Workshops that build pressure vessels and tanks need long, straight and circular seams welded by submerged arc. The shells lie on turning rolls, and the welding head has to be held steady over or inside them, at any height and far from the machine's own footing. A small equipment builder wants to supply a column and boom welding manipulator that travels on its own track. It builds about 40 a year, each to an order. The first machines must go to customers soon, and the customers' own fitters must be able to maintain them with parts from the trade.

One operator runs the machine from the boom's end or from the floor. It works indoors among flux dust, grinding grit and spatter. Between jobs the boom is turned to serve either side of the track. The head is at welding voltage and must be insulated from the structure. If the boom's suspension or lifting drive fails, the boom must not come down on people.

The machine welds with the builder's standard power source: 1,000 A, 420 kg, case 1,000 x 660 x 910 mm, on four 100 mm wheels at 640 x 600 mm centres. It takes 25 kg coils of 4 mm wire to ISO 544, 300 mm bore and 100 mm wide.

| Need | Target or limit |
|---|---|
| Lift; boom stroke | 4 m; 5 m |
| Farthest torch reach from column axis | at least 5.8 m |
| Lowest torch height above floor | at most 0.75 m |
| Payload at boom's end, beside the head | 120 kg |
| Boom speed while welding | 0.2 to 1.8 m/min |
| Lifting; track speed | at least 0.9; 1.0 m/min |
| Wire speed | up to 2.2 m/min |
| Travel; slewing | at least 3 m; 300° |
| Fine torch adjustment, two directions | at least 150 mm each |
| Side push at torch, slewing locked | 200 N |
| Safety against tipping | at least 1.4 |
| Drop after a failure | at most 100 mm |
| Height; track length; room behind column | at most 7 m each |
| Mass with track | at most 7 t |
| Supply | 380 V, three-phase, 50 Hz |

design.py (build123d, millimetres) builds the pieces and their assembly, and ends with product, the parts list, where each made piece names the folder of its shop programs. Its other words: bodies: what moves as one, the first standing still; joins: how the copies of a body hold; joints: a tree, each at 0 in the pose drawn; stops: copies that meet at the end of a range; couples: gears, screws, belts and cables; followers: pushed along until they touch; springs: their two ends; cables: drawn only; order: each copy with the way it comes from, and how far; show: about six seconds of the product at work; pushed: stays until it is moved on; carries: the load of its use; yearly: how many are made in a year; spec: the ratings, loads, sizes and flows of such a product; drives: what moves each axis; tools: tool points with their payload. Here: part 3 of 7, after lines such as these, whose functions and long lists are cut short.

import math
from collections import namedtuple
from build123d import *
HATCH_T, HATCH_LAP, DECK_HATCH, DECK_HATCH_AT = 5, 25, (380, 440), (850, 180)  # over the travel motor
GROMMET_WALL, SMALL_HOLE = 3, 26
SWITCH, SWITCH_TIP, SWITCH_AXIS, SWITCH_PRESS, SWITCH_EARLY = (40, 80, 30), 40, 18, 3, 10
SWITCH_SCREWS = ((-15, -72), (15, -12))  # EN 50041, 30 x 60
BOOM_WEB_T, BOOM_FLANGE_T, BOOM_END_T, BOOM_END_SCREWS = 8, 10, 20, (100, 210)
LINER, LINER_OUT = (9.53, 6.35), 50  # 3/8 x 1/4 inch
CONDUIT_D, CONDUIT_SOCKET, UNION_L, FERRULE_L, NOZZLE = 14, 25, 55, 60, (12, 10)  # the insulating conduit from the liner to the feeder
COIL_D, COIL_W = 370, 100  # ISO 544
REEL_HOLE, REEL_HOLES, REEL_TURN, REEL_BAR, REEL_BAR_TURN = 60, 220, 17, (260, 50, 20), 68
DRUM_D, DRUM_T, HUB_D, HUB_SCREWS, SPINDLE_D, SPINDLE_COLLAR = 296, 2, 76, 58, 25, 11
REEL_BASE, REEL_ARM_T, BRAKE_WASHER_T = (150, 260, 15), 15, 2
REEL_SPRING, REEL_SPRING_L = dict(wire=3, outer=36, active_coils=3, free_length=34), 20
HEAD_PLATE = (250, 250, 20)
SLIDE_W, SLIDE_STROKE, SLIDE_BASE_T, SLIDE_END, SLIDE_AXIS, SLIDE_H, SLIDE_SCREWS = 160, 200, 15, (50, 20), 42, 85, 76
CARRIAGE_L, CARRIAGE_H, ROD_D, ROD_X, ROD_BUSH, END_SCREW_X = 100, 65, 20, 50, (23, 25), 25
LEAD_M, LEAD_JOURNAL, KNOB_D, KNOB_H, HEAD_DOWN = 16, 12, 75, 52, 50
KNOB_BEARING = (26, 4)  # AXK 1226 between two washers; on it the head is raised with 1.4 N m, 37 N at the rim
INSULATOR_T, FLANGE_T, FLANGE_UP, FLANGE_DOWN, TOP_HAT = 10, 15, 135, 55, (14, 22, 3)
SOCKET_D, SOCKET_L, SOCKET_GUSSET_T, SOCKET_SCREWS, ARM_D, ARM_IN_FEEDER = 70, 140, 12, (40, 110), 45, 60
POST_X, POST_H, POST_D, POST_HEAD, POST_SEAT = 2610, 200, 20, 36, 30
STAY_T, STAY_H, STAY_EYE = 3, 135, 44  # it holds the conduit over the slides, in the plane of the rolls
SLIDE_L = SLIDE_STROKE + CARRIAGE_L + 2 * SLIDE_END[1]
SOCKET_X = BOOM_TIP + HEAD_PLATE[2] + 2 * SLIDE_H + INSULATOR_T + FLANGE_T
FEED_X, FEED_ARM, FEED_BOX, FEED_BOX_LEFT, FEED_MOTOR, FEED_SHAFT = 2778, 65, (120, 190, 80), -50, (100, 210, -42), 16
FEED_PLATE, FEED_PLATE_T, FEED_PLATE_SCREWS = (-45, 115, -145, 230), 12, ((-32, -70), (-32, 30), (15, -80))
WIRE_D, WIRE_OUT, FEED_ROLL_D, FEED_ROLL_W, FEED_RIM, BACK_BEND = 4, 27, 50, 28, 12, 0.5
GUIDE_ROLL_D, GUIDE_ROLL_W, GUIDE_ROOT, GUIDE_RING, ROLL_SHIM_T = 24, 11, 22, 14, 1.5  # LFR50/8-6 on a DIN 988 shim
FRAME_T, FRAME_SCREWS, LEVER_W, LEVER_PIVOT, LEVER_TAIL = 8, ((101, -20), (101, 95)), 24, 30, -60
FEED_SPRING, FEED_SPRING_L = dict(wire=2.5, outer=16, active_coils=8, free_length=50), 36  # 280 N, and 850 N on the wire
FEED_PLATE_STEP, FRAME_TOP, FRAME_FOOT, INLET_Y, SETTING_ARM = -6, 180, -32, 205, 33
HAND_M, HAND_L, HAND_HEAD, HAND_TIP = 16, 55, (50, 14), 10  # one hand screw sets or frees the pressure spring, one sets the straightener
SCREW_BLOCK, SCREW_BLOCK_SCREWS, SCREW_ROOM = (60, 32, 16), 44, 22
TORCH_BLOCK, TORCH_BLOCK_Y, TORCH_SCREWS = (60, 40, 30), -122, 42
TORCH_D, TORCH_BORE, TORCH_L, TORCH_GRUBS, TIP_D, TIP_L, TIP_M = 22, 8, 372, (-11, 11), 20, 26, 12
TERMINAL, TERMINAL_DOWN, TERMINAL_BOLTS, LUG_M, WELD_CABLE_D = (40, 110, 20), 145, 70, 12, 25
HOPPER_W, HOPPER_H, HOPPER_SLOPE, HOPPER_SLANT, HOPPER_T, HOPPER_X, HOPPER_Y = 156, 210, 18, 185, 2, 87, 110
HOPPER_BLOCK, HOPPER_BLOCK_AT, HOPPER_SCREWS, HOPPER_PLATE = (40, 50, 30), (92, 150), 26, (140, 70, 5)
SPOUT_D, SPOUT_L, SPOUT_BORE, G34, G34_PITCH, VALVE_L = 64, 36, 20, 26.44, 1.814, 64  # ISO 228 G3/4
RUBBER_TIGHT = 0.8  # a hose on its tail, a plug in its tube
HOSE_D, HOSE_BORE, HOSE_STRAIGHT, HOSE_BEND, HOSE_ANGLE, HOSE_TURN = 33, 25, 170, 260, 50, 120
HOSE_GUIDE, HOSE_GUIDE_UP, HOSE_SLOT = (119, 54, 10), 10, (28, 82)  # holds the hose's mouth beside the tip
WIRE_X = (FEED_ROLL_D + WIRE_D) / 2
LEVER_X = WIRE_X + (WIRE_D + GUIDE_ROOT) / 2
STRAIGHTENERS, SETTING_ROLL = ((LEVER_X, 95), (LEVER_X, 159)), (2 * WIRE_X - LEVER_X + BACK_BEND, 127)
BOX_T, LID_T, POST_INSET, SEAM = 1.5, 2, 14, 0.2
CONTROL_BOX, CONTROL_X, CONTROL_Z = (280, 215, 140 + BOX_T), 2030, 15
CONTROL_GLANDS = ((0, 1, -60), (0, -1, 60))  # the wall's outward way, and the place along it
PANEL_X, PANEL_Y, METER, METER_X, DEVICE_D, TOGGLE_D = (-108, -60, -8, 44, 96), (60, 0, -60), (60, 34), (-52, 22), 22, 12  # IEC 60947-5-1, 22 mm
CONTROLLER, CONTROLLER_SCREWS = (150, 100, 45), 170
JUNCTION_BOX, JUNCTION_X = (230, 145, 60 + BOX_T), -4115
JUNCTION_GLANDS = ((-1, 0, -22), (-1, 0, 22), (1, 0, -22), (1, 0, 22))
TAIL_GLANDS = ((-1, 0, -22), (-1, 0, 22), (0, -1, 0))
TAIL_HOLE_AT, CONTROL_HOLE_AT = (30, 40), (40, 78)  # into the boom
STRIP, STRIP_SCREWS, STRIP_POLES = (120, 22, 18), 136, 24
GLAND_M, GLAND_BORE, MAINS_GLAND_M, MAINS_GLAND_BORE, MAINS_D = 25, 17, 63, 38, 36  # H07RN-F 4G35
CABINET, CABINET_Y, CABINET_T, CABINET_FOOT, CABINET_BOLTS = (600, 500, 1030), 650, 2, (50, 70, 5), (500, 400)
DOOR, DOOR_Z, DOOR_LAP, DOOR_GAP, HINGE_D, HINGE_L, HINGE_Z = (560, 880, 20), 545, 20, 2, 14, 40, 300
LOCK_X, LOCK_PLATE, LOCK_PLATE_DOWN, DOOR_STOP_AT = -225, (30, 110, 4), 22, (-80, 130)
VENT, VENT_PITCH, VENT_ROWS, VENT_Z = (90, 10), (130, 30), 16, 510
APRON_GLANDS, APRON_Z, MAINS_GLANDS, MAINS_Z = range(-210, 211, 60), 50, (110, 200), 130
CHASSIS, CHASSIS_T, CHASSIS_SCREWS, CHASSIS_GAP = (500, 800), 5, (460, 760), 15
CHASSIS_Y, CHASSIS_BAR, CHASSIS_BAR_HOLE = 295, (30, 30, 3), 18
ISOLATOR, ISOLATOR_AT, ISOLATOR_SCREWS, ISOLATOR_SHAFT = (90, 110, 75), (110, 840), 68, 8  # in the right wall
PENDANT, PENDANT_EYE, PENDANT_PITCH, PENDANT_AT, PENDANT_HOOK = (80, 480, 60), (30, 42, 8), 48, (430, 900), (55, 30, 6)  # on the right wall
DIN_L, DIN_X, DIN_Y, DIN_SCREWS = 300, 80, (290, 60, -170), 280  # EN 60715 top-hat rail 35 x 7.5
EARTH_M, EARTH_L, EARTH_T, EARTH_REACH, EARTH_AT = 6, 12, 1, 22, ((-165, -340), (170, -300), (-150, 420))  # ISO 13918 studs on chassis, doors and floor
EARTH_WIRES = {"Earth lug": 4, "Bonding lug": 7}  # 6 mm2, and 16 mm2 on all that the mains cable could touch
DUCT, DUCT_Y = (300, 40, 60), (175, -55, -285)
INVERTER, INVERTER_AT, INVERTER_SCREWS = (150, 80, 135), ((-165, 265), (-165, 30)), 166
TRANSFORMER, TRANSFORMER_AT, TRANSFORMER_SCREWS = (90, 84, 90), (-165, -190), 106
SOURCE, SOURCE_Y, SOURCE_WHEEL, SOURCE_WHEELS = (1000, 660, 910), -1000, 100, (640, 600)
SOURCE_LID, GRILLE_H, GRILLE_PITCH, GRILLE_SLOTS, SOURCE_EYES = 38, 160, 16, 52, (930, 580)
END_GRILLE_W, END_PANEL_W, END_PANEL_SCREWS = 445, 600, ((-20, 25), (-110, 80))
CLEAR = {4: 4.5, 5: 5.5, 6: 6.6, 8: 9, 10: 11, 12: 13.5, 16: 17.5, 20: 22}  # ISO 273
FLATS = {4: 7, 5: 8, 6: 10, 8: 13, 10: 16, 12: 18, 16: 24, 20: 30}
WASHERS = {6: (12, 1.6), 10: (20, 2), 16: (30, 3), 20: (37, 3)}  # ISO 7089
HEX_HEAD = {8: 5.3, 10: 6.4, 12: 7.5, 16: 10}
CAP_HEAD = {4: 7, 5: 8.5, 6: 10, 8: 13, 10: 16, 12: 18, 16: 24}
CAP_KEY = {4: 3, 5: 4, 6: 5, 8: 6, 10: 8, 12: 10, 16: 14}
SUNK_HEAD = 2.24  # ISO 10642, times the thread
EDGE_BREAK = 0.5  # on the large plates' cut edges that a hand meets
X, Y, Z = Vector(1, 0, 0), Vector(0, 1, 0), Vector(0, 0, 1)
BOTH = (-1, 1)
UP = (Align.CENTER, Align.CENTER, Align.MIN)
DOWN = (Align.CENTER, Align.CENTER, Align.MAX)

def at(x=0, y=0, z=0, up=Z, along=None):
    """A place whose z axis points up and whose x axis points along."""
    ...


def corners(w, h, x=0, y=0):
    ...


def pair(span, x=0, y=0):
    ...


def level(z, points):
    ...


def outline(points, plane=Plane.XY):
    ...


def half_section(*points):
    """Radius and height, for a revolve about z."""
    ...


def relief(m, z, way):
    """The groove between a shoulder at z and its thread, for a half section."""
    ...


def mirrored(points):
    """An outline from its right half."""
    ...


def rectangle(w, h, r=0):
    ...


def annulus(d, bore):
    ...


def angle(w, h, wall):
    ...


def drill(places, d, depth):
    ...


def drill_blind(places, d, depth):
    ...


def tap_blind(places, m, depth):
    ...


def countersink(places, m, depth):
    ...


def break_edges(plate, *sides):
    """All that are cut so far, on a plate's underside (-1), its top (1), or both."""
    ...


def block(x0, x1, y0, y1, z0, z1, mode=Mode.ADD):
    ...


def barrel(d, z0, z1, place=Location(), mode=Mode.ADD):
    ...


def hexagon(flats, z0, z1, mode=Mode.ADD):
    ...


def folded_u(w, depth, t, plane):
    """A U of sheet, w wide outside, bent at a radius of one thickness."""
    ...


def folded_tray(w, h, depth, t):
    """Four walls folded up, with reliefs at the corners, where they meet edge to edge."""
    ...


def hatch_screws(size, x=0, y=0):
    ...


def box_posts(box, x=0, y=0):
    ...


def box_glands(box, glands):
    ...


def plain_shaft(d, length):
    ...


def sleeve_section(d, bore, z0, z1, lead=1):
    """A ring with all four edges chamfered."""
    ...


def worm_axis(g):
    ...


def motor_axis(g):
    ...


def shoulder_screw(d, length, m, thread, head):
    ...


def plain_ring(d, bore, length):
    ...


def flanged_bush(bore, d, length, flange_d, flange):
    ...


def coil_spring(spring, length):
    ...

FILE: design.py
def make_wire_coil():
    return plain_ring(COIL_D, DRUM_D + 0.4, COIL_W)


def make_brake_washer():
    return plain_ring(44, SPINDLE_D + 0.4, BRAKE_WASHER_T)


def make_reel_spring():
    return coil_spring(REEL_SPRING, REEL_SPRING_L)


def make_reel_bar():
    """The wing nut that loads the reel's drag brake."""
    with BuildPart() as bar:
        extrude(rectangle(*REEL_BAR[:2], 12), amount=REEL_BAR[2])
        drill([Pos(0, 0, REEL_BAR[2])], 16, REEL_BAR[2])
    return bar.part


# ================================================================ Head slides: they run along y, and z points away from the base
def make_head_plate():
    with BuildPart() as plate:
        extrude(rectangle(*HEAD_PLATE[:2], 10), amount=HEAD_PLATE[2])
        drill(level(HEAD_PLATE[2], corners(*BOOM_END_SCREWS)), CLEAR[16], HEAD_PLATE[2])
        drill(level(HEAD_PLATE[2], corners(SLIDE_SCREWS, SLIDE_SCREWS)), 10, HEAD_PLATE[2])
    return plate.part


END_SCREWS = corners(2 * END_SCREW_X, SLIDE_L - SLIDE_END[1])
END_TOP = SLIDE_BASE_T + SLIDE_END[0]


def make_slide_base():
    with BuildPart() as base:
        extrude(rectangle(SLIDE_W, SLIDE_L), amount=SLIDE_BASE_T)
        break_edges(base, *BOTH)
        countersink(level(SLIDE_BASE_T, corners(SLIDE_SCREWS, SLIDE_SCREWS)), 10, SLIDE_BASE_T)
        drill(level(SLIDE_BASE_T, END_SCREWS), 8, SLIDE_BASE_T)
    return base.part


def make_slide_end():
    high, thick = SLIDE_END
    with BuildPart() as end:
        block(-SLIDE_W / 2, SLIDE_W / 2, -thick / 2, thick / 2, SLIDE_BASE_T, END_TOP)
        drill([at(s * ROD_X, thick / 2, SLIDE_AXIS, Y) for s in BOTH], ROD_D, thick)
        drill([at(0, thick / 2, SLIDE_AXIS, Y)], LEAD_JOURNAL, thick)
        drill(level(END_TOP, pair(2 * END_SCREW_X)), CLEAR[8], high)
        drill(level(END_TOP, pair(2 * ROD_X)), 8, END_TOP - SLIDE_AXIS)
    return end.part


def make_slide_rod():
    with BuildPart() as rod:
        Cylinder(ROD_D / 2, SLIDE_L)
        chamfer(rod.edges().filter_by(GeomType.CIRCLE), 0.3)
    return rod.part


def make_rod_bush():
    return plain_ring(ROD_BUSH[0], ROD_D + 0.05, ROD_BUSH[1])


def make_carriage():
    with BuildPart() as carriage:
        block(-SLIDE_W / 2, SLIDE_W / 2, -CARRIAGE_L / 2, CARRIAGE_L / 2, SLIDE_H - CARRIAGE_H, SLIDE_H)
        drill([at(s * ROD_X, CARRIAGE_L / 2, SLIDE_AXIS, Y) for s in BOTH], ROD_BUSH[0], CARRIAGE_L)
        drill([at(0, CARRIAGE_L / 2, SLIDE_AXIS, Y)], LEAD_M, CARRIAGE_L)
        drill_blind([at(0, CARRIAGE_L / 2, SLIDE_AXIS, Y)], CLEAR[LEAD_M], 0.6 * CARRIAGE_L)  # the thread is relieved
        tap_blind(level(SLIDE_H, corners(SLIDE_SCREWS, SLIDE_SCREWS)), 10, 20)
    return carriage.part


def make_lead_screw():
    r, j, half, knob = LEAD_M / 2, (LEAD_JOURNAL - 0.04) / 2, SLIDE_L / 2 - SLIDE_END[1] - 0.05, SLIDE_L / 2 + 30
    with BuildPart() as screw:
        revolve(half_section((0, -SLIDE_L / 2), (j - 1, -SLIDE_L / 2), (j, 1 - SLIDE_L / 2), (j, 0.5 - half), (r - 0.5, 0.5 - half), (r, 1 - half),
                             (r, half - 0.5), (r - 0.5, half), (j, half), (j, knob - 1), (j - 1, knob), (0, knob)), Axis.Z)
    return screw.part


KNOB_HUB, KNOB_SCREW_Z = 40, 9


def make_knob_bearing():
    return plain_ring(KNOB_BEARING[0], LEAD_JOURNAL + 0.05, KNOB_BEARING[1])

def make_slide_knob():
    # The rim's knurl is not drawn
    r, b = KNOB_D / 2, LEAD_JOURNAL / 2
    with BuildPart() as knob:
        revolve(half_section((b, 0), (KNOB_HUB / 2 - 1, 0), (KNOB_HUB / 2, 1), (KNOB_HUB / 2, 2 * KNOB_SCREW_Z), (r - 2, 2 * KNOB_SCREW_Z), (r, 2 * KNOB_SCREW_Z + 2),
                             (r, KNOB_H - 3), (r - 3, KNOB_H), (b, KNOB_H)), Axis.Z)
        drill([at(KNOB_HUB / 2, 0, KNOB_SCREW_Z, X)], 8, KNOB_HUB / 2)
    return knob.part


def make_insulator():
    with BuildPart() as plate:
        extrude(rectangle(SLIDE_W, 2 * FLANGE_DOWN), amount=INSULATOR_T)
        drill(level(INSULATOR_T, corners(SLIDE_SCREWS, SLIDE_SCREWS)), CLEAR[10], INSULATOR_T)
    return plate.part


def make_insulating_bush():
    return flanged_bush(10.5, TOP_HAT[0] - 0.1, FLANGE_T - 1, *TOP_HAT[1:])


def make_socket_flange():
    with BuildPart() as plate:
        with BuildSketch() as sketch:
            Polygon(*mirrored([(SLIDE_W / 2, -FLANGE_DOWN), (SLIDE_W / 2, FLANGE_DOWN), (SLIDE_W / 4, FLANGE_UP)]), align=None)
            fillet(sketch.vertices(), 8)
        extrude(amount=FLANGE_T)
        drill(level(FLANGE_T, corners(SLIDE_SCREWS, SLIDE_SCREWS)), TOP_HAT[0], FLANGE_T)
    return plate.part


def make_arm_socket():
    with BuildPart() as socket:
        revolve(sleeve_section(SOCKET_D, ARM_D + 0.1, 0, SOCKET_L), Axis.Z)
        drill([at(SOCKET_D / 2, 0, z, X) for z in SOCKET_SCREWS], 10, SOCKET_D / 2)
    return socket.part


def make_socket_gusset():
    high = FLANGE_UP - SOCKET_D / 2 - 5
    with BuildPart() as rib:
        extrude(outline([(10, 0), (SOCKET_L - 10, 0), (SOCKET_L - 10, high / 2), (SOCKET_L / 2, high), (0, high), (0, 10)]), amount=SOCKET_GUSSET_T / 2, both=True)
    return rib.part


ARM_L = FEED_X + FEED_BOX_LEFT + ARM_IN_FEEDER - SOCKET_X


def make_head_arm():
    with BuildPart() as arm:
        revolve(plain_shaft(ARM_D, ARM_L), Axis.Z)
        drill_blind([at(ARM_D / 2, 0, POST_X - SOCKET_X - ARM_L / 2, X)], POST_D, POST_SEAT)
        drill([at(0, ARM_D / 2, POST_X - SOCKET_X - ARM_L / 2, Y)], 8, ARM_D / 2)
    return arm.part


def make_wire_post():
    r, head, neck = POST_D / 2 - 0.1, POST_HEAD / 2, POST_H - POST_HEAD
    with BuildPart() as post:
        revolve(half_section((0, -POST_SEAT), (r - 0.5, -POST_SEAT), (r, 0.5 - POST_SEAT), (r, neck), (head - 2, neck), (head, neck + 2), (head, POST_H - 2), (head - 2, POST_H), (0, POST_H)), Axis.Z)
        tap_blind([Pos(0, 0, POST_H)], 8, 20)
    return post.part


STAY_EYE_AT = at(POST_HEAD / 2 + 2 * STAY_T, -FEED_BOX[2] / 2 - WIRE_OUT, STAY_H, X)


def make_conduit_stay():
    half, eye, y, knee = POST_HEAD / 2, STAY_EYE / 2, STAY_EYE_AT.position.Y, 2 * STAY_T
    with BuildPart() as stay:
        block(-half, half, -half, half, 0, STAY_T)
        revolve(stay.faces().sort_by(Axis.X)[-1], Axis((half, 0, knee), -Y), 90)
        extrude(outline([(-half, knee), (half, knee), (half, 20), (y + eye, STAY_H + eye - 9), (y + eye - 9, STAY_H + eye), (y - eye + 9, STAY_H + eye),
                         (y - eye, STAY_H + eye - 9), (y - eye, STAY_H - eye + 9), (-half, 20)], Plane.YZ.offset(half + STAY_T)), amount=STAY_T)
        drill([Pos(0, 0, STAY_T)], CLEAR[8], STAY_T)
        drill([STAY_EYE_AT], SMALL_HOLE, STAY_T)
    return stay.part


# ================================================================ Wire feeder, torch and hopper
HOPPER_SCREW_AT = [(HOPPER_BLOCK_AT[0], HOPPER_BLOCK_AT[1] + s * HOPPER_SCREWS / 2) for s in BOTH]
TORCH_SCREW_AT = pair(TORCH_SCREWS, WIRE_X, TORCH_BLOCK_Y) + pair(TORCH_SCREWS, WIRE_X, INLET_Y)
FEEDER_GRUBS = [(FEED_BOX_LEFT + k * ARM_IN_FEEDER, FEED_ARM) for k in (0.25, 0.75)]


def make_feed_motor():
    """With its worm gearbox, whose face is z = 0."""
    (w, h, deep), (d, length, low) = FEED_BOX, FEED_MOTOR
    with BuildPart() as motor:
        block(FEED_BOX_LEFT, FEED_BOX_LEFT + w, -h / 2, h / 2, -deep, 0)
        fillet(motor.edges().filter_by(Axis.Z), 6)
        axis = at(FEED_BOX_LEFT, low, -deep / 2, -X)
        barrel(d - 8, 0, length, axis)
        barrel(d, 0, 20, axis)
        barrel(d, length - 45, length - 6, axis)
        drill([at(FEED_BOX_LEFT, FEED_ARM, -deep / 2, -X)], ARM_D + 0.1, ARM_IN_FEEDER)
        drill([at(x, y, -deep, -Z) for x, y in FEEDER_GRUBS], 10, deep / 2)
        drill(level(0, FEED_PLATE_SCREWS), 6, 14)
        drill([Pos()], FEED_SHAFT + 0.1, deep - 10)
        barrel(66, -deep / 2 - 10.05, -deep / 2 + 10.05, mode=Mode.SUBTRACT)
    return motor.part


FEED_ROLL_Z = FEED_PLATE_T + 9
FEED_FLAT = FEED_SHAFT / 2 - 1


def make_feed_shaft():
    with BuildPart() as shaft:
        barrel(FEED_SHAFT, 12 - FEED_BOX[2], FEED_ROLL_Z + FEED_ROLL_W)
        barrel(62, -FEED_BOX[2] / 2 - 10, -FEED_BOX[2] / 2 + 10)  # worm wheel
        block(-FEED_SHAFT, -FEED_FLAT, -FEED_SHAFT, FEED_SHAFT, FEED_ROLL_Z + FEED_ROLL_W / 2, FEED_ROLL_Z + FEED_ROLL_W, Mode.SUBTRACT)  # flat for the set screw
    return shaft.part


FEED_HUB, FEED_GRUB_Z = 38, 20


def make_feed_roll():
    # The rim is knurled to bite the wire; the knurl is not drawn
    r, b = FEED_ROLL_D / 2, FEED_SHAFT / 2
    with BuildPart() as roll:
        revolve(half_section((b, 0), (r - 1, 0), (r, 1), (r, FEED_RIM), (FEED_HUB / 2, FEED_RIM), (FEED_HUB / 2, FEED_ROLL_W - 1), (FEED_HUB / 2 - 1, FEED_ROLL_W), (b, FEED_ROLL_W)), Axis.Z)
        drill([at(-FEED_HUB / 2, 0, FEED_GRUB_Z, -X)], 8, FEED_HUB / 2)
    return roll.part


SPRING_SEAT_X = LEVER_X + LEVER_W / 2 + FEED_SPRING_L
HAND_Z = FEED_PLATE_T + FRAME_T / 2
SCREW_BLOCKS = [at(FEED_PLATE[1], LEVER_TAIL, HAND_Z, X, Y), at(FEED_PLATE_STEP, SETTING_ROLL[1], HAND_Z, -X, -Y)]
SCREW_BLOCK_HOLES = pair(SCREW_BLOCK_SCREWS, y=FEED_PLATE_T / 2 - HAND_Z)


def make_feeder_plate():
    with BuildPart() as plate:
        block(*FEED_PLATE, 0, FEED_PLATE_T)
        fillet(plate.edges().filter_by(Axis.Z), 12)
        block(FEED_PLATE[0], FEED_PLATE_STEP, FEED_BOX[1] / 2, FEED_PLATE[3], 0, FEED_PLATE_T, Mode.SUBTRACT)
        for x0, x1, y in ((LEVER_X, FEED_PLATE[1], LEVER_TAIL), (FEED_PLATE_STEP, SETTING_ROLL[0] - 6, SETTING_ROLL[1])):  # room for the spring and the hand screws
            block(x0, x1, y - SCREW_ROOM / 2, y + SCREW_ROOM / 2, 0, FEED_PLATE_T, Mode.SUBTRACT)
        break_edges(plate, *BOTH)
        tap_blind([spot * Pos(*hole) for spot in SCREW_BLOCKS for hole in SCREW_BLOCK_HOLES], 6, 11)
        drill([Pos(0, 0, FEED_PLATE_T)], FEED_SHAFT + 8, FEED_PLATE_T)
        countersink(level(FEED_PLATE_T, FEED_PLATE_SCREWS), 6, FEED_PLATE_T)
        drill(level(FEED_PLATE_T, [*FRAME_SCREWS, *TORCH_SCREW_AT]), 6, FEED_PLATE_T)
        drill(level(FEED_PLATE_T, [(LEVER_X, LEVER_PIVOT), (SETTING_ROLL[0], SETTING_ROLL[1] + SETTING_ARM)]), 6, FEED_PLATE_T)
        drill(level(FEED_PLATE_T, HOPPER_SCREW_AT), CLEAR[8], FEED_PLATE_T)
    return plate.part


def make_straightener_frame():
    """Carries the two outer straightening rolls."""
    left, right, low = LEVER_X - 11, FEED_PLATE[1] - 3, LEVER_PIVOT + 25
    with BuildPart() as frame:
        extrude(outline([(left, low), (SPRING_SEAT_X, low), (SPRING_SEAT_X, FRAME_FOOT), (right, FRAME_FOOT), (right, FRAME_TOP), (left, FRAME_TOP)]), amount=FRAME_T)
        drill(level(FRAME_T, STRAIGHTENERS), 8, FRAME_T)
        drill(level(FRAME_T, FRAME_SCREWS), CLEAR[6], FRAME_T)
        drill(level(FRAME_T, HOPPER_SCREW_AT), CLEAR[8], FRAME_T)
    return frame.part


LEVER_BORE = 8


def make_pressure_lever():
    with BuildPart() as lever:
        block(-LEVER_W / 2, LEVER_W / 2, LEVER_TAIL - 25, LEVER_PIVOT + 14, 0, FRAME_T)
        fillet(lever.edges().filter_by(Axis.Z), 10)
        block(LEVER_W / 2, LEVER_W / 2 + 8, LEVER_TAIL - 3.5, LEVER_TAIL + 3.5, 0, FRAME_T)  # nose in the spring
        drill([Pos(0, 0, FRAME_T)], 8, FRAME_T)
        drill([Pos(0, LEVER_PIVOT, FRAME_T)], LEVER_BORE, FRAME_T)
    return lever.part


def make_straightener_arm():
    """Swings the middle roll into the wire, for 3 to 6 mm and any cast."""
    with BuildPart() as arm:
        block(-LEVER_W / 2, LEVER_W / 2, -12, SETTING_ARM + 12, 0, FRAME_T)
        fillet(arm.edges().filter_by(Axis.Z), 6)
        drill([Pos(0, 0, FRAME_T)], 8, FRAME_T)
        drill([Pos(0, SETTING_ARM, FRAME_T)], LEVER_BORE, FRAME_T)
    return arm.part


def make_screw_block():
    with BuildPart() as nut:
        Box(*SCREW_BLOCK, align=UP)
        drill([Pos(0, 0, SCREW_BLOCK[2])], HAND_M, SCREW_BLOCK[2])
        drill(level(SCREW_BLOCK[2], SCREW_BLOCK_HOLES), CLEAR[6], SCREW_BLOCK[2])
    return nut.part


def make_hand_screw():
    """Its tip guides the spring, which sits on the shoulder at z = 0."""
    # The head's knurl is not drawn
    r, tip, head, end = HAND_M / 2, HAND_TIP / 2, HAND_HEAD[0] / 2, -HAND_L - HAND_HEAD[1]
    with BuildPart() as screw:
        revolve(half_section((0, end), (head - 1, end), (head, end + 1), (head, -HAND_L - 1), (head - 1, -HAND_L), *relief(HAND_M, -HAND_L, 1),
                             (r, -0.5), (r - 0.5, 0), (tip, 0), (tip, HAND_TIP - 2), (tip - 2, HAND_TIP), (0, HAND_TIP)), Axis.Z)
    return screw.part


def make_inlet_nozzle():
    """The conduit's end fitting: it leads the wire straight into the first roll's groove."""
    with BuildPart() as nozzle:
        revolve(sleeve_section(TORCH_D, LINER[1], 0, FERRULE_L), Axis.Z)
        extrude(annulus(NOZZLE[0], LINER[1]), amount=-NOZZLE[1])
        drill([Pos(0, 0, FERRULE_L)], CONDUIT_D + 0.2, CONDUIT_SOCKET)
    return nozzle.part


def make_feed_spring():
    return coil_spring(FEED_SPRING, FEED_SPRING_L)


def make_lever_screw():
    return shoulder_screw(LEVER_BORE, 10, 6, 11, 5.5)


def make_roll_shim():
    return plain_ring(GUIDE_RING, 8.1, ROLL_SHIM_T)


def make_guide_roll_ring():
    return plain_ring(GUIDE_RING, 8, GUIDE_ROLL_W)


def make_guide_roll():
    r, b, mid, top = GUIDE_ROLL_D / 2, GUIDE_RING / 2 + 0.03, GUIDE_ROLL_W / 2, GUIDE_ROLL_W - 0.2
    with BuildPart() as roll:
        revolve(half_section((b, 0.2), (r, 0.2), (r, mid - 2.3), (GUIDE_ROOT / 2, mid - 0.7), (GUIDE_ROOT / 2, mid + 0.7), (r, mid + 2.3), (r, top), (b, top)), Axis.Z)
    return roll.part


def make_torch_block():
    w, h, t = TORCH_BLOCK
    with BuildPart() as holder:
        Box(w, h, t, align=UP)
        drill([at(0, h / 2, WIRE_OUT - FEED_PLATE_T, Y)], TORCH_D + 0.1, h)
        drill([at(-w / 2, y, WIRE_OUT - FEED_PLATE_T, -X) for y in TORCH_GRUBS], 8, w / 2)
        drill(level(t, pair(TORCH_SCREWS)), CLEAR[6], t)
    return holder.part


def make_contact_tube():
    with BuildPart() as tube:
        extrude(Pos(0, 0, -TORCH_L) * annulus(TORCH_D, TORCH_BORE), amount=TORCH_L + TORCH_BLOCK[1])
        tap_blind([at(0, 0, -TORCH_L, -Z)], TIP_M, 18)
    return tube.part


def make_contact_tip():
    r, b, m = TIP_D / 2, WIRE_D / 2 + 0.15, TIP_M / 2
    with BuildPart() as tip:
        revolve(half_section((b, -TIP_L), (m, -TIP_L), (r, 14 - TIP_L), (r, 0), *relief(TIP_M, 0, 1), (m, 13), (m - 1, 14), (b, 14)), Axis.Z)
    return tip.part


def make_torch_terminal():
    with BuildPart() as terminal:
        Box(*TERMINAL, align=UP)
        drill([Pos(0, 0, TERMINAL[2])], TORCH_D + 0.1, TERMINAL[2])  # gap for silver braze
        drill(level(TERMINAL[2], [(0, s * TERMINAL_BOLTS / 2) for s in BOTH]), LUG_M, TERMINAL[2])
    return terminal.part


LUG_PALM, LUG_W, LUG_BARREL, LUG_REACH, LUG_AXIS = 6, 37, 25.5, 82, 13  # DIN 46235, 185 mm2
LUG_WASHER_T = 3


def make_lug_washer():
    return plain_ring(29, LUG_M + 1, LUG_WASHER_T)


def make_cable_lug():
    with BuildPart() as lug:
        block(-36, LUG_W / 2, -LUG_W / 2, LUG_W / 2, 0, LUG_PALM)
        barrel(LUG_BARREL, 30, LUG_REACH, at(0, 0, LUG_AXIS, -X))
        drill([Pos(0, 0, LUG_PALM)], LUG_M + 1, LUG_PALM)
    return lug.part


HOPPER_KNEE = Plane((0, 2 * HOPPER_T - HOPPER_W / 2, 0), x_dir=X, z_dir=Z)  # on the bend's axis
HOPPER_DROP = HOPPER_SLANT * math.cos(math.radians(HOPPER_SLOPE)) + 2 * HOPPER_T * math.sin(math.radians(HOPPER_SLOPE))


def hopper_wall_blank():
    """One of four, which meet edge to edge round the z axis; the bend begins at z = 0."""
    t, half = HOPPER_T, HOPPER_W / 2 - HOPPER_T - 0.1
    foot = half - HOPPER_SLANT * math.sin(math.radians(HOPPER_SLOPE))
    with BuildPart() as wall:
        block(-half, half, -HOPPER_W / 2, t - HOPPER_W / 2, 0, HOPPER_H)
        revolve(wall.faces().sort_by(Axis.Z)[0], Axis(HOPPER_KNEE.origin, X), HOPPER_SLOPE)
        slant = Plane(Location(HOPPER_KNEE) * Rot(HOPPER_SLOPE, 0, 0) * at(0, -t, 0, -Y))
        extrude(outline(mirrored([(foot, -HOPPER_SLANT), (half, 0)]), slant), amount=t)
    return wall.part


def make_hopper_wall():
    """The rim, over which the flux is poured in, is broken on both sides."""
    with BuildPart() as wall:
        add(hopper_wall_blank())
        chamfer(wall.edges().filter_by(Axis.X).group_by(Axis.Z)[-1], EDGE_BREAK)
    return wall.part


def make_hopper_block():
    with BuildPart() as spacer:
        Box(*HOPPER_BLOCK, align=UP)
        tap_blind([at(0, s * HOPPER_SCREWS / 2, 0, -Z) for s in BOTH], 8, 16)
    return spacer.part


def make_hopper_plate():
    with BuildPart() as plate:
        extrude(rectangle(*HOPPER_PLATE[:2], 10), amount=HOPPER_PLATE[2])
    return plate.part


SPOUT_THREAD = 12


def make_hopper_spout():
    b, r = SPOUT_BORE / 2, G34 / 2
    with BuildPart() as spout:
        revolve(half_section((b, -SPOUT_L), (r - 1.2, -SPOUT_L), (r, 1.2 - SPOUT_L), (r, -10), (SPOUT_D / 2, -10), (SPOUT_D / 2, 0), (b + 7, 0), (b, -7)), Axis.Z)
    return spout.part


def make_flux_valve():
    """About its ball, with a hose tail below."""
    with BuildPart() as valve:
        hexagon(32, -VALVE_L / 2, VALVE_L / 2)
        barrel(42, -18, 18)
        barrel(HOSE_BORE + RUBBER_TIGHT, -VALVE_L / 2 - 25, 0)
        barrel(18, 0, 28, at(up=-Y))
        Sphere(16.05, rotation=(90, 0, 0), mode=Mode.SUBTRACT)
        barrel(SPOUT_BORE, -VALVE_L, VALVE_L, mode=Mode.SUBTRACT)
        barrel(9.1, 0, 28, at(up=-Y), Mode.SUBTRACT)
        drill([Pos(0, 0, VALVE_L / 2)], G34, SPOUT_THREAD)
    return valve.part


def make_flux_hose():
    with BuildPart() as hose:
        extrude(annulus(HOSE_D, HOSE_BORE), amount=-HOSE_STRAIGHT)
        revolve(hose.faces().sort_by(Axis.Z)[0], Axis((HOSE_BEND, 0, -HOSE_STRAIGHT), -Y), HOSE_ANGLE)
    return hose.part


def make_hose_guide():
    length, width, thick = HOSE_GUIDE
    with BuildPart() as guide:
        with BuildSketch():
            with Locations(((length - width) / 2, 0)):
                SlotOverall(length, width)
            with Locations((sum(HOSE_SLOT) / 2, 0)):
                SlotOverall(HOSE_SLOT[1] - HOSE_SLOT[0], HOSE_D + 1, mode=Mode.SUBTRACT)
        extrude(amount=thick)
        drill([Pos(0, 0, thick)], TORCH_D + 0.3, thick)
        drill([at(-width / 2, 0, thick / 2, -X)], 5, width / 2)
    return guide.part


def make_hose_clip():
    with BuildPart() as clip:
        extrude(annulus(HOSE_D + 1.6, HOSE_D), amount=9)
        barrel(8, -10, 10, at(HOSE_D / 2 + 4.2, 0, 4.5, Y))
    return clip.part


def make_valve_lever():
    with BuildPart() as lever:
        Sphere(16, rotation=(90, 0, 0))
        barrel(9, 0, 32, at(up=-Y))
        barrel(SPOUT_BORE, -VALVE_L, VALVE_L, mode=Mode.SUBTRACT)
        block(-8, 8, -33, -29, -70, 9)
    return lever.part


# ================================================================ Control box and junction boxes
TOGGLE_AT = [(PANEL_X[0], y) for y in PANEL_Y]
SELECTOR_AT = [(x, PANEL_Y[1]) for x in PANEL_X[1:]]
POTENTIOMETER_AT = [(x, PANEL_Y[2]) for x in PANEL_X[1:3]]
BUTTON_AT = [(x, PANEL_Y[2]) for x in PANEL_X[3:]]
STOP_BUTTON_AT = [(PANEL_X[4], PANEL_Y[0])]
DEVICE_AT = SELECTOR_AT + POTENTIOMETER_AT + BUTTON_AT + STOP_BUTTON_AT


def folded_box(box, glands, screws, back_hole=None):
    with BuildPart() as tray:
        folded_tray(*box, BOX_T)
        drill(level(BOX_T, box_posts(box) + pair(screws)), CLEAR[5], BOX_T)
        drill(box_glands(box, glands), GLAND_M + 0.4, BOX_T)
        if back_hole:
            drill([Pos(*back_hole, BOX_T)], SMALL_HOLE, BOX_T)
    return tray.part


def make_control_box():
    return folded_box(CONTROL_BOX, CONTROL_GLANDS, CONTROLLER_SCREWS, CONTROL_HOLE_AT)


def make_tail_box():
    return folded_box(JUNCTION_BOX, TAIL_GLANDS, STRIP_SCREWS, TAIL_HOLE_AT)


def make_junction_box():
    return folded_box(JUNCTION_BOX, JUNCTION_GLANDS, STRIP_SCREWS)


def make_control_panel():
    with BuildPart() as panel:
        with BuildSketch():
            RectangleRounded(*CONTROL_BOX[:2], 3)
            with Locations(*[(x, PANEL_Y[0]) for x in METER_X]):
                Rectangle(METER[0] - 4, METER[1] - 4, mode=Mode.SUBTRACT)
        extrude(amount=LID_T)
        drill(level(LID_T, box_posts(CONTROL_BOX)), CLEAR[5], LID_T)
        drill(level(LID_T, DEVICE_AT), DEVICE_D + 0.3, LID_T)
        drill(level(LID_T, TOGGLE_AT), TOGGLE_D + 0.3, LID_T)
    return panel.part


def make_junction_lid():
    with BuildPart() as lid:
        extrude(rectangle(*JUNCTION_BOX[:2], 3), amount=LID_T)
        drill(level(LID_T, box_posts(JUNCTION_BOX)), CLEAR[5], LID_T)
    return lid.part


def standoff(length):
    """M5, with a stud below and a thread above."""
    with BuildPart() as post:
        hexagon(10, 0, length)
        barrel(5, -8, 0)
        drill([Pos(0, 0, length)], 5, 12)
    return post.part


def make_long_standoff():
    return standoff(CONTROL_BOX[2] - BOX_T)


def make_short_standoff():
    return standoff(JUNCTION_BOX[2] - BOX_T)


def make_chassis_standoff():
    return standoff(CHASSIS_GAP)


def gland(m, bore):
    with BuildPart() as part:
        barrel(m + 3, 6, m + 2)
        fillet(part.edges().group_by(Axis.Z)[-1], 4)
        hexagon(m + 5, 0, 6)
        barrel(m, -9, 0)
        barrel(bore, -9, m + 2, mode=Mode.SUBTRACT)
    return part.part


def thin_nut(m, flats, high):
    with BuildPart() as nut:
        hexagon(flats, 0, high)
        barrel(m, 0, high, mode=Mode.SUBTRACT)
    return nut.part


def make_gland():
    return gland(GLAND_M, GLAND_BORE)


def make_gland_plug():
    with BuildPart() as plug:
        barrel(GLAND_BORE + RUBBER_TIGHT, -18, 0)
        barrel(GLAND_BORE + 3, 0, 2)
    return plug.part


def make_mains_gland():
    return gland(MAINS_GLAND_M, MAINS_GLAND_BORE)


def make_gland_nut():
    return thin_nut(GLAND_M, GLAND_M + 5, 5)


def make_mains_gland_nut():
    return thin_nut(MAINS_GLAND_M, MAINS_GLAND_M + 6, 5)


def make_device_nut():
    return thin_nut(DEVICE_D, 27, 5)


def device_body(behind=42):
    """What all 22 mm panel devices share: bezel, threaded neck and contact block."""
    barrel(29, 0, 5)
    barrel(DEVICE_D, -12, 0)
    barrel(DEVICE_D - 2, -behind, 0)


def make_selector_switch():
    with BuildPart() as switch:
        device_body()
        with Locations(Pos(0, 0, 5) * Rot(0, 0, 45)):
            Box(7, 27, 16, align=UP)
    return switch.part


def make_potentiometer():
    with BuildPart() as knob:
        device_body()
        with Locations((0, 0, 5)):
            Cone(12, 10, 18, align=UP)
        block(-1.5, 1.5, 0, 14, 5, 20)
    return knob.part


def make_push_button():
    with BuildPart() as button:
        device_body()
        barrel(22, 5, 12)
    return button.part


def make_emergency_stop():
    with BuildPart() as button:
        barrel(32, 16, 27)
        fillet(button.edges().group_by(Axis.Z)[-1], 6)
        barrel(18, 5, 16)
        device_body()
    return button.part


def make_toggle_switch():
    with BuildPart() as switch:
        block(-9, 9, -14, 14, -24, -LID_T)
        barrel(TOGGLE_D, -LID_T, 7)
        barrel(4, 7, 22)
    return switch.part


def make_toggle_nut():
    return thin_nut(TOGGLE_D, 14, 3)


def make_panel_meter():
    w, h = METER[0] / 2 - 2.1, METER[1] / 2 - 2.1
    with BuildPart() as meter:
        Box(*METER, 3, align=UP)
        block(3 - w, w - 3, 3 - h, h - 3, 2.4, 3, Mode.SUBTRACT)  # window
        extrude(outline(mirrored([(w, -30), (w, -10), (w + 0.6, -LID_T - 0.1), (w, -LID_T - 0.1), (w, 0)]), Plane.XZ), amount=h, both=True)  # case with its barbs
    return meter.part


EAR_T = 4


def eared_case(size, screws):
    """A bought unit with a mounting ear at each end."""
    Box(*size, align=UP)
    Box(screws + 14, min(size[1], 40), EAR_T, align=UP)
    drill(level(EAR_T, pair(screws)), CLEAR[5], EAR_T)


def make_feed_controller():
    with BuildPart() as unit:
        eared_case(CONTROLLER, CONTROLLER_SCREWS)
        with Locations((0, 0, CONTROLLER[2])):
            with GridLocations(12, 0, 10, 1):
                Box(6, CONTROLLER[1] - 30, 20, mode=Mode.SUBTRACT)  # cooling fins
    return unit.part


def make_terminal_strip():
    with BuildPart() as strip:
        eared_case(STRIP, STRIP_SCREWS)
        with Locations((0, 0, STRIP[2])):
            with GridLocations(STRIP[0] / STRIP_POLES, 0, STRIP_POLES, 1):
                Box(3.5, STRIP[1], 10, mode=Mode.SUBTRACT)
    return strip.part


# ================================================================ Cabinet: the origin is the middle of its lower front edge
CABINET_W, CABINET_D, CABINET_H = CABINET
MAINS_PLACES = [at(-CABINET_W / 2, y, MAINS_Z, -X) for y in MAINS_GLANDS]
ISOLATOR_PLACE = at(CABINET_W / 2, *ISOLATOR_AT, X)
PENDANT_GLAND = at(CABINET_W / 2, PENDANT_AT[0], MAINS_Z, X)
ISOLATOR_HOLES = corners(ISOLATOR_SCREWS, ISOLATOR_SCREWS)
DOORWAY = (DOOR[0] - 2 * DOOR_LAP, DOOR[1] - 2 * DOOR_LAP, 6)


def cabinet_shell_blank():
    """Back and sides, as cut and folded."""
    with BuildPart() as shell:
        extrude(folded_u(CABINET_W, CABINET_D - CABINET_T, CABINET_T, Plane(at(0, CABINET_D, CABINET_T, Z, -X))), amount=CABINET_H - 2 * CABINET_T)
        with BuildSketch(Plane.YZ):
            with Locations((CABINET_D / 2, VENT_Z)):
                with GridLocations(*VENT_PITCH, 2, VENT_ROWS):
                    SlotOverall(*VENT)
        extrude(amount=CABINET_W, both=True, mode=Mode.SUBTRACT)
        drill(MAINS_PLACES, MAINS_GLAND_M + 0.4, CABINET_T)
        extrude(at(0, CABINET_D, DOOR_Z, -Y) * rectangle(*DOORWAY), amount=CABINET_T, mode=Mode.SUBTRACT)
        drill([PENDANT_GLAND], GLAND_M + 0.4, CABINET_T)
        drill([ISOLATOR_PLACE], DEVICE_D + 0.3, CABINET_T)
        drill([ISOLATOR_PLACE * Pos(*hole) for hole in ISOLATOR_HOLES], CLEAR[5], CABINET_T)
    return shell.part


def make_cabinet_shell():
    """The outer edges of its vents and its doorway are broken; glands and screw heads cover the round holes."""
    with BuildPart() as shell:
        add(cabinet_shell_blank())
        sides, back = shell.faces().sort_by(Axis.X), shell.faces().sort_by(Axis.Y)[-1]
        chamfer([edge for wall in (sides[0], sides[-1], back) for rim in wall.inner_wires() if len(rim.edges()) > 2 for edge in rim.edges()], EDGE_BREAK)
    return shell.part


def make_cabinet_roof():
    with BuildPart() as roof:
        extrude(rectangle(CABINET_W, CABINET_D, 2), amount=CABINET_T)
        break_edges(roof, 1)
    return roof.part


def make_cabinet_floor():
    with BuildPart() as floor:
        extrude(rectangle(CABINET_W, CABINET_D, 2), amount=CABINET_T)
        drill(level(CABINET_T, corners(*CABINET_BOLTS)), CLEAR[8], CABINET_T)
    return floor.part


def make_cabinet_front():
    with BuildPart() as front:
        with BuildSketch():
            with Locations((0, CABINET_H / 2)):
                Rectangle(CABINET_W, CABINET_H - 2 * CABINET_T)
            with Locations((0, DOOR_Z)):
                RectangleRounded(*DOORWAY, mode=Mode.SUBTRACT)
        extrude(amount=CABINET_T)
        break_edges(front, 1)
        drill(level(CABINET_T, [(x, APRON_Z) for x in APRON_GLANDS]), GLAND_M + 0.4, CABINET_T)
    return front.part


def make_cabinet_door():
    """Its outer face is z = 0, and y points down."""
    with BuildPart() as door:
        folded_tray(*DOOR, CABINET_T)
        drill(level(CABINET_T, [(LOCK_X, 0), (DOOR_STOP_AT[0], -DOOR_STOP_AT[1])]), DEVICE_D + 0.3, CABINET_T)
    return door.part


def make_earth_stud():
    with BuildPart() as stud:
        barrel(EARTH_M + 2, 0, EARTH_T)
        barrel(EARTH_M, 0, EARTH_L)
    return stud.part


def ring_terminal(barrel_d):
    with BuildPart() as lug:
        barrel(2 * EARTH_M, 0, EARTH_T)
        block(0, EARTH_REACH, -2.5, 2.5, 0, EARTH_T)
        barrel(barrel_d, EARTH_REACH / 2, EARTH_REACH, at(0, 0, barrel_d / 2 + 0.2, X))
        drill([Pos(0, 0, EARTH_T)], EARTH_M + 0.4, EARTH_T)
    return lug.part


def make_earth_lug():
    return ring_terminal(EARTH_WIRES["Earth lug"] + 2)


def make_bonding_lug():
    return ring_terminal(EARTH_WIRES["Bonding lug"] + 2)


def make_hinge_pin_half():
    with BuildPart() as half:
        barrel(HINGE_D, -HINGE_L, 0)
        block(-4, 4, 0, HINGE_D / 2 + DOOR_GAP, -HINGE_L, 0)
        barrel(7.9, 0, 25)
    return half.part


def make_hinge_socket_half():
    with BuildPart() as half:
        barrel(HINGE_D, 0, HINGE_L)
        block(-HINGE_D / 2 - DOOR_GAP, 0, -4, 4, 0, HINGE_L)
        barrel(8, 0, 27, mode=Mode.SUBTRACT)
    return half.part


TONGUE_Z = -DOOR[2] - DOOR_GAP - CABINET_T - 0.1


def make_lock_body():
    with BuildPart() as body:
        device_body(behind=-TONGUE_Z - 0.1)
        extrude(Pos(0, -LOCK_PLATE_DOWN) * rectangle(*LOCK_PLATE[:2], 6), amount=LOCK_PLATE[2])  # escutcheon
        barrel(14.1, TONGUE_Z, 5, mode=Mode.SUBTRACT)
    return body.part


def make_lock_spindle():
    with BuildPart() as spindle:
        barrel(14, TONGUE_Z, 6)
        block(-6, 6, -60, 14, 5.1, 18)  # handle
        block(-4, 4, -4, 4, TONGUE_Z - 2.8, TONGUE_Z)
        drill([at(0, 0, TONGUE_Z - 2.8, -Z)], 5, 12)
    return spindle.part


def make_lock_tongue():
    with BuildPart() as tongue:
        block(-10, 10, -48, 10, TONGUE_Z - 3, TONGUE_Z)
        block(-4.05, 4.05, -4.05, 4.05, TONGUE_Z - 3, TONGUE_Z, Mode.SUBTRACT)
    return tongue.part


DIN_SCREW_AT = [p for y in DIN_Y for p in pair(DIN_SCREWS, DIN_X, y)]
DUCT_SCREW_AT = [p for y in DUCT_Y for p in pair(DIN_SCREWS, DIN_X, y)]
UNIT_SCREW_AT = [(x, y + s * span / 2) for (x, y), span in [*((p, INVERTER_SCREWS) for p in INVERTER_AT), (TRANSFORMER_AT, TRANSFORMER_SCREWS)] for s in BOTH]


def make_chassis_plate():
    with BuildPart() as plate:
        extrude(rectangle(*CHASSIS, 5), amount=CHASSIS_T)
        drill(level(CHASSIS_T, corners(*CHASSIS_SCREWS)), CLEAR[5], CHASSIS_T)
        drill(level(CHASSIS_T, DIN_SCREW_AT + DUCT_SCREW_AT + UNIT_SCREW_AT), 5, CHASSIS_T)
    return plate.part


def make_chassis_bar():
    with BuildPart() as bar:
        extrude(angle(*CHASSIS_BAR), amount=CABINET_W / 2 - CABINET_T, both=True)
        drill([at(CHASSIS_BAR_HOLE, 0, s * CHASSIS_SCREWS[0] / 2, -Y) for s in BOTH], CLEAR[5], CHASSIS_BAR[2])
    return bar.part


def make_isolator():
    """Behind the wall, whose outside is z = 0."""
    w, h, deep = ISOLATOR
    with BuildPart() as switch:
        block(-w / 2, w / 2, -h / 2, h / 2, -CABINET_T - deep, -CABINET_T)
        barrel(ISOLATOR_SHAFT, -CABINET_T, 14)
        drill(level(-CABINET_T, ISOLATOR_HOLES), 5, 12)
        drill([at(k * w / 3, s * h / 2, -deep / 2, s * Y) for k in (-1, 0, 1) for s in BOTH], 11, 8)  # terminals
    return switch.part


def make_isolator_handle():
    with BuildPart() as handle:
        extrude(rectangle(ISOLATOR[0], ISOLATOR[0], 6), amount=LID_T)
        barrel(66, 0, 18)
        block(-8, 8, -38, 38, 18, 42)
        drill([at(8, y, 30, X) for y in (-24, 0, 24)], 8, 16)  # for padlocks
        barrel(ISOLATOR_SHAFT + 0.2, 0, 15, mode=Mode.SUBTRACT)
        drill(level(LID_T, ISOLATOR_HOLES), CLEAR[5], LID_T)
    return handle.part


def make_pendant_hook():
    reach, root, thick = PENDANT_HOOK
    with BuildPart() as hook:
        extrude(outline([(0, -root), (reach, -10), (reach, 15), (reach - 8, 15), (reach - 8, 0), (0, 0)]), amount=thick / 2, both=True)
    return hook.part


PENDANT_END = -PENDANT_EYE[1] - PENDANT[1] - 60

def make_pendant():
    """It hangs by its eye. From the top: emergency stop; up, down, forward, stop, back and weld buttons; boom or trolley selector; speed knob."""
    (w, length, deep), (eye_w, top, eye_t) = PENDANT, PENDANT_EYE
    stop, *buttons, selector, knob = (Pos(0, -top - k * PENDANT_PITCH, deep / 2) for k in range(1, 10))
    with BuildPart() as pendant:
        block(-w / 2, w / 2, -top - length, -top, -deep / 2, deep / 2)
        fillet(pendant.edges(), 10)
        block(6 - w / 2, w / 2 - 6, 6 - top - length, -top - 6, 6 - deep / 2, deep / 2 - 6, Mode.SUBTRACT)
        block(-eye_w / 2 - eye_t, eye_w / 2 + eye_t, -top, eye_t, -eye_t / 2, eye_t / 2)
        block(-eye_w / 2, eye_w / 2, -top, 0, -eye_t, eye_t, Mode.SUBTRACT)
        barrel(26, top + length, -PENDANT_END, at(up=-Y))  # cable sleeve
        barrel(18, 0, 16, stop)
        barrel(40, 16, 27, stop)
        for spot in (*buttons, selector, knob):
            barrel(29, 0, 5, spot)
            barrel(22, 5, 20 if spot is knob else 10, spot)
        with Locations(selector):
            Box(7, 27, 22, align=UP)
    return pendant.part


def make_din_rail():
    with BuildPart() as rail:
        extrude(outline(mirrored([(13.5, 0), (13.5, 6.5), (17.5, 6.5), (17.5, 7.5), (12.5, 7.5), (12.5, 1)]), Plane.YZ), amount=DIN_L / 2, both=True)
        drill(level(1, pair(DIN_SCREWS)), CLEAR[5], 1)
    return rail.part


def make_wiring_duct():
    length, wide, high = DUCT
    with BuildPart() as duct:
        Box(*DUCT, align=UP)
        block(-length, length, 2 - wide / 2, wide / 2 - 2, 2, high, Mode.SUBTRACT)
        with Locations((0, 0, 15)):
            with GridLocations(20, 0, 14, 1):
                Box(8, wide, high, align=UP, mode=Mode.SUBTRACT)
        drill(level(2, pair(DIN_SCREWS)), CLEAR[5], 2)
    return duct.part


def rail_device(wide, high, deep, poles):
    """Switchgear that snaps on the top-hat rail, with a row of terminals above and below."""
    with BuildPart() as device:
        extrude(outline(mirrored([(17.55, 7.5), (17.55, 6.4), (17, 6.4), (17.8, 3), (high / 2, 3), (high / 2, 0.7 * deep), (high / 4, 0.7 * deep), (high / 4, deep)]), Plane.YZ),
                amount=wide / 2, both=True)
        drill(level(0.7 * deep, [((k + 0.5) * wide / poles - wide / 2, s * 0.38 * high) for k in range(poles) for s in BOTH]), 5, 6)
    return device.part


SWITCHGEAR = {  # rail, place along it, width, height, depth, poles
    "Distribution block": (0, (-105,), 54, 82, 75, 3),
    "Source breaker": (0, (-35,), 81, 82, 75, 3),
    "Drive breaker": (0, (35,), 54, 82, 72, 3),
    "Circuit breaker": (0, (82,), 36, 82, 72, 2),
    "Phase relay": (0, (115,), 23, 80, 90, 3),
    "Motor breaker": (1, (-110,), 45, 90, 85, 3),
    "Contactor": (1, (-60, -10, 40), 45, 78, 90, 4),
    "Relay": (1, (85, 115), 27, 76, 68, 4),
    "Fuse holder": (2, (-131,), 18, 80, 60, 1),
    "Terminal row": (2, (0,), 240, 50, 48, 24),
}


def make_inverter():
    with BuildPart() as unit:
        eared_case(INVERTER, INVERTER_SCREWS)
        block(10, 60, -28, 28, 0, INVERTER[2] + 4)  # keypad
        with Locations(*[(s * INVERTER[0] / 2, 0, 30) for s in BOTH]):
            with GridLocations(0, 10, 1, 7):
                Box(20, 5, 35, mode=Mode.SUBTRACT)  # heat sink
    return unit.part


def make_transformer():
    w, h, deep = TRANSFORMER
    with BuildPart() as unit:
        eared_case((w, h / 2, deep), TRANSFORMER_SCREWS)
        block(-w / 3, w / 3, -h / 2, h / 2, 15, deep - 15)  # windings
    return unit.part


# ================================================================ Welding power source: the origin is the middle of the case's underside
SOURCE_PLUG = (-SOURCE[0] / 2, 90 - SOURCE[1] / 2, SOURCE[2] - 270)


def make_power_source():
    w, d, h = SOURCE
    grille = h - SOURCE_LID - 12 - GRILLE_H / 2
    with BuildPart() as case:
        extrude(rectangle(w, d, 8), amount=h - 1)
        with BuildSketch(Plane.XY.offset(h)):
            RectangleRounded(w + 10, d + 10, 10)
        extrude(amount=-SOURCE_LID)
        block(3 - w / 2, w / 2 - 3, 3 - d / 2, d / 2 - 3, 6, h - 20, Mode.SUBTRACT)
        with BuildSketch(Plane.XZ):
            with Locations((0, grille)):
                with GridLocations(GRILLE_PITCH, 0, GRILLE_SLOTS, 1):
                    Rectangle(GRILLE_PITCH - 4, GRILLE_H)
        extrude(amount=d, both=True, mode=Mode.SUBTRACT)
        with BuildSketch(Plane.YZ):
            with Locations((50, grille)):
                with GridLocations(0, GRILLE_PITCH, 1, GRILLE_H // GRILLE_PITCH):
                    Rectangle(END_GRILLE_W, GRILLE_PITCH - 6)
        extrude(amount=-w, mode=Mode.SUBTRACT)
        for s in BOTH:  # the end panel's seams and screws
            block(-w / 2, 1.5 - w / 2, s * END_PANEL_W / 2, s * (END_PANEL_W / 2 + 2), 0, h - SOURCE_LID, Mode.SUBTRACT)
        for y, z in END_PANEL_SCREWS:
            barrel(12, 0, 4, at(-w / 2, y, z, -X))
        x, y, z = SOURCE_PLUG
        block(x, x - 55, y - 50, y + 50, z, z + 140)  # output connector
        for x, y in corners(*SOURCE_WHEELS):  # wheel forks
            for s in BOTH:
                block(x - 30, x + 30, y + s * 16, y + s * 20, -SOURCE_WHEEL / 2 - 16, 0)
            barrel(12, -20, 20, at(x, y, -SOURCE_WHEEL / 2 - 2, Y))
        drill(level(h, corners(*SOURCE_EYES)), 12, 20)
    return case.part


def make_source_transformer():
    """Three-limb transformer, choke and thyristor stack, seen through the grilles."""
    w, d, h = SOURCE
    with BuildPart() as core:
        block(-0.42 * w, 0.42 * w, -60, 60, 6, 110)
        block(-0.42 * w, 0.42 * w, -60, 60, 480, 620)
        for k in (-1, 0, 1):
            barrel(250, 110, 480, Pos(0.28 * k * w, 0))
        block(-0.44 * w, 0.44 * w, -0.38 * d, 0.38 * d, 620, h - 40)
    return core.part


def make_source_wheel():
    with BuildPart() as tyre:
        revolve(sleeve_section(SOURCE_WHEEL, 12.1, -15.5, 15.5, 3), Axis.Z)
    return tyre.part


def make_work_clamp():
    with BuildPart() as clamp:
        block(0, 100, -50, 50, 0, 28)
        fillet(clamp.edges().filter_by(Axis.Z), 10)
        block(30, 100, -25, 25, 0, 28, Mode.SUBTRACT)
        block(-50, 0, -32, 32, 0, 28)  # cable sockets
        barrel(16, 0, 100, at(75, 0, 14, Y))
        barrel(8, -45, 45, at(75, 90, 14, X))  # tommy bar
    return clamp.part


def make_eye_bolt():
    with BuildPart() as bolt:  # DIN 580 M12
        with Locations(at(0, 0, 32, Y)):
            Torus(23, 6)
        barrel(30, 0, 9)
        barrel(12, -20, 0)
    return bolt.part


# ================================================================ Screws, nuts and washers, by their standard's name
def fastener(name):
    standard, size = name.split()[-2:]
    m, length = (*(int(v) for v in size.lstrip("M").split("x")), 0)[:2]
    with BuildPart() as part:
        if length:
            barrel(m, -length, 0)
            chamfer(part.edges().group_by(Axis.Z)[0], 0.6)
        if standard == "ISO4017":
            hexagon(FLATS[m], 0, HEX_HEAD[m])
        elif standard == "DIN6921":
            barrel(2.15 * m, 0, 3)
            hexagon(FLATS[m], 0, m)
        elif standard == "ISO4762":
            barrel(CAP_HEAD[m], 0, m)
            hexagon(CAP_KEY[m], m / 2, m, Mode.SUBTRACT)
        elif standard == "ISO10642":
            Cone(m / 2, SUNK_HEAD * m / 2, (SUNK_HEAD - 1) * m / 2, align=DOWN)
            hexagon(round(0.62 * m), -0.4 * m, 0, Mode.SUBTRACT)
        elif standard == "ISO7380":
            barrel(1.9 * m, 0, 0.55 * m)
            fillet(part.edges().group_by(Axis.Z)[-1], 0.46 * m)
            hexagon(round(0.62 * m), 0.15 * m, m, Mode.SUBTRACT)
        elif standard == "ISO4026":
            hexagon(m / 2, -m / 2, 0, Mode.SUBTRACT)
        elif standard == "ISO7089":
            barrel(WASHERS[m][0], 0, WASHERS[m][1])
            barrel(max(1.05 * m, m + 0.4), 0, m, mode=Mode.SUBTRACT)
        elif not length:
            hexagon(FLATS[m], 0, 0.5 * m if standard == "ISO4035" else 0.9 * m)
            if standard == "ISO7040":
                barrel(1.3 * m, 0, 1.2 * m)
            barrel(m, 0, 2 * m, mode=Mode.SUBTRACT)
    return part.part


# ================================================================ Where each copy stands, what it is joined to, and when it goes in
PLACES, BODIES, JOINS, JOINTS, COUPLES, FOLLOWERS, FASTENERS, EARTHS = {}, {"track": []}, [], [], [], [], {}, {}


def place(piece, body, places, standard=None):
    """Adds copies of a piece to a body, and gives their names."""
    known = PLACES.setdefault(piece, [])
    names = [f"{piece}-{len(known) + k + 1}" for k in range(len(places))]
    known.extend(places)
    BODIES.setdefault(body, []).extend(names)
    if standard:
        FASTENERS[piece] = standard
    return names


def place_of(copy):
    piece, _, number = copy.rpartition("-")
    return PLACES[piece][int(number) - 1]


def join(kind, copies, hosts):
    """The copies are dealt out to the hosts in equal runs."""
    JOINS.extend([copy, hosts[k * len(hosts) // len(copies)], kind] for k, copy in enumerate(copies))


def hinge(body, on, spot, **more):
    JOINTS.append({"name": body, "type": "hinge", "on": on, "moves": body, "at": list(spot.position), "axis": list(Plane(spot).z_dir), **more})


def slide(name, body, on, spot, way, travel, **more):
    JOINTS.append({"name": name, "type": "slide", "on": on, "moves": body, "at": list(spot), "axis": list(way), "range": list(travel), **more})


def put(copies, way=Z, travel=100):
    return [{"put": copies, "from": list(way), "travel": travel}]


def lead(copies, *moves):
    return [{"put": copies, "path": [list(move) for move in moves]}]


def feed(copies, travel=60, axis=Z):
    """Each copy comes in along an axis of its own; those that come the same way go in together."""
    ways = {}
    for copy in copies:
        spot = place_of(copy)
        ways.setdefault(tuple(round(v, 4) + 0.0 for v in (spot * Pos(axis)).position - spot.position), []).append(copy)
    return [step for way, same in ways.items() for step in put(same, way, travel)]


def group(name, steps, way, travel):
    return [{"group": name, "steps": steps}, *put(["@" + name], way, travel)]


def gear_motor(name, g, spot, on, output):
    """Places the parts of a gear motor, and couples its two worm stages to the output's hinge."""
    word = name.lower()
    case, stator, cowl = (place(f"{name} {part}", on, [spot]) for part in ("gear case", "motor", "motor cowl"))
    hollow = place(f"{name} worm wheel", output, [spot])
    worm, rotor = place(f"{name} worm", f"{word} worm", [spot]), place(f"{name} rotor", f"{word} rotor", [spot])
    hinge(f"{word} worm", on, spot * worm_axis(g))
    hinge(f"{word} rotor", on, spot * motor_axis(g))
    COUPLES.append({"follows": f"{word} worm", "drive": output, "ratio": g.ratios[1], "between": worm + hollow, "unit": True})
    COUPLES.append({"follows": f"{word} rotor", "drive": f"{word} worm", "ratio": g.ratios[0], "between": rotor + worm, "unit": True})
    return case + stator + cowl + hollow + worm + rotor


def limit_switch(name, on, spot, cam, *moves):
    body, plunger = place("Limit switch", on, [spot]), place("Switch plunger", name, [spot])
    screws = place("Switch screw", on, [spot * p for p in level(SWITCH[2], SWITCH_SCREWS)], "ISO4762 M5x40")
    slide(name, name, on, (spot * Pos(0, 0, SWITCH_AXIS)).position, Plane(spot).y_dir, (-2 * SWITCH_PRESS, 0))
    FOLLOWERS.append({"joint": name, "between": [*plunger, cam], "toward": 1})
    return lead(body + plunger, *moves) + feed(screws, 300)


def cable_glands(body, spots, wall, opening, piece="Gland"):
    nuts = place(piece + " nut", body, [p * Pos(0, 0, -wall - 5) for p in spots])
    return feed(place(piece, body, spots), 20) + [step for nut, p in zip(nuts, spots) for step in lead([nut], -40 * Plane(p).z_dir, *opening)]


def grommets(piece, body, spots, walls):
    bushes = place(piece, body, spots)
    join("press", bushes, walls)
    return feed(bushes, 30)


def hatch_cover(piece, body, spot, size):
    return feed(place(piece, body, [spot])) + feed(place("Sunk screw", body, [spot * p for p in level(HATCH_T, hatch_screws(size))]))


def earth_point(body, spot, sheet, terminal="Earth lug"):
    stud, lug = place("Earth stud", body, [spot]), place(terminal, body, [spot * Pos(0, 0, EARTH_T)])
    join("weld", stud, sheet)  # by a stud gun, and left bare
    EARTHS[sheet[0]] = place_of(lug[0]), EARTH_WIRES[terminal]
    return feed(stud, 20) + feed(lug, 20) + feed(place("Earth nut", body, [spot * Pos(0, 0, 2 * EARTH_T)], "ISO7040 M6"), 20)
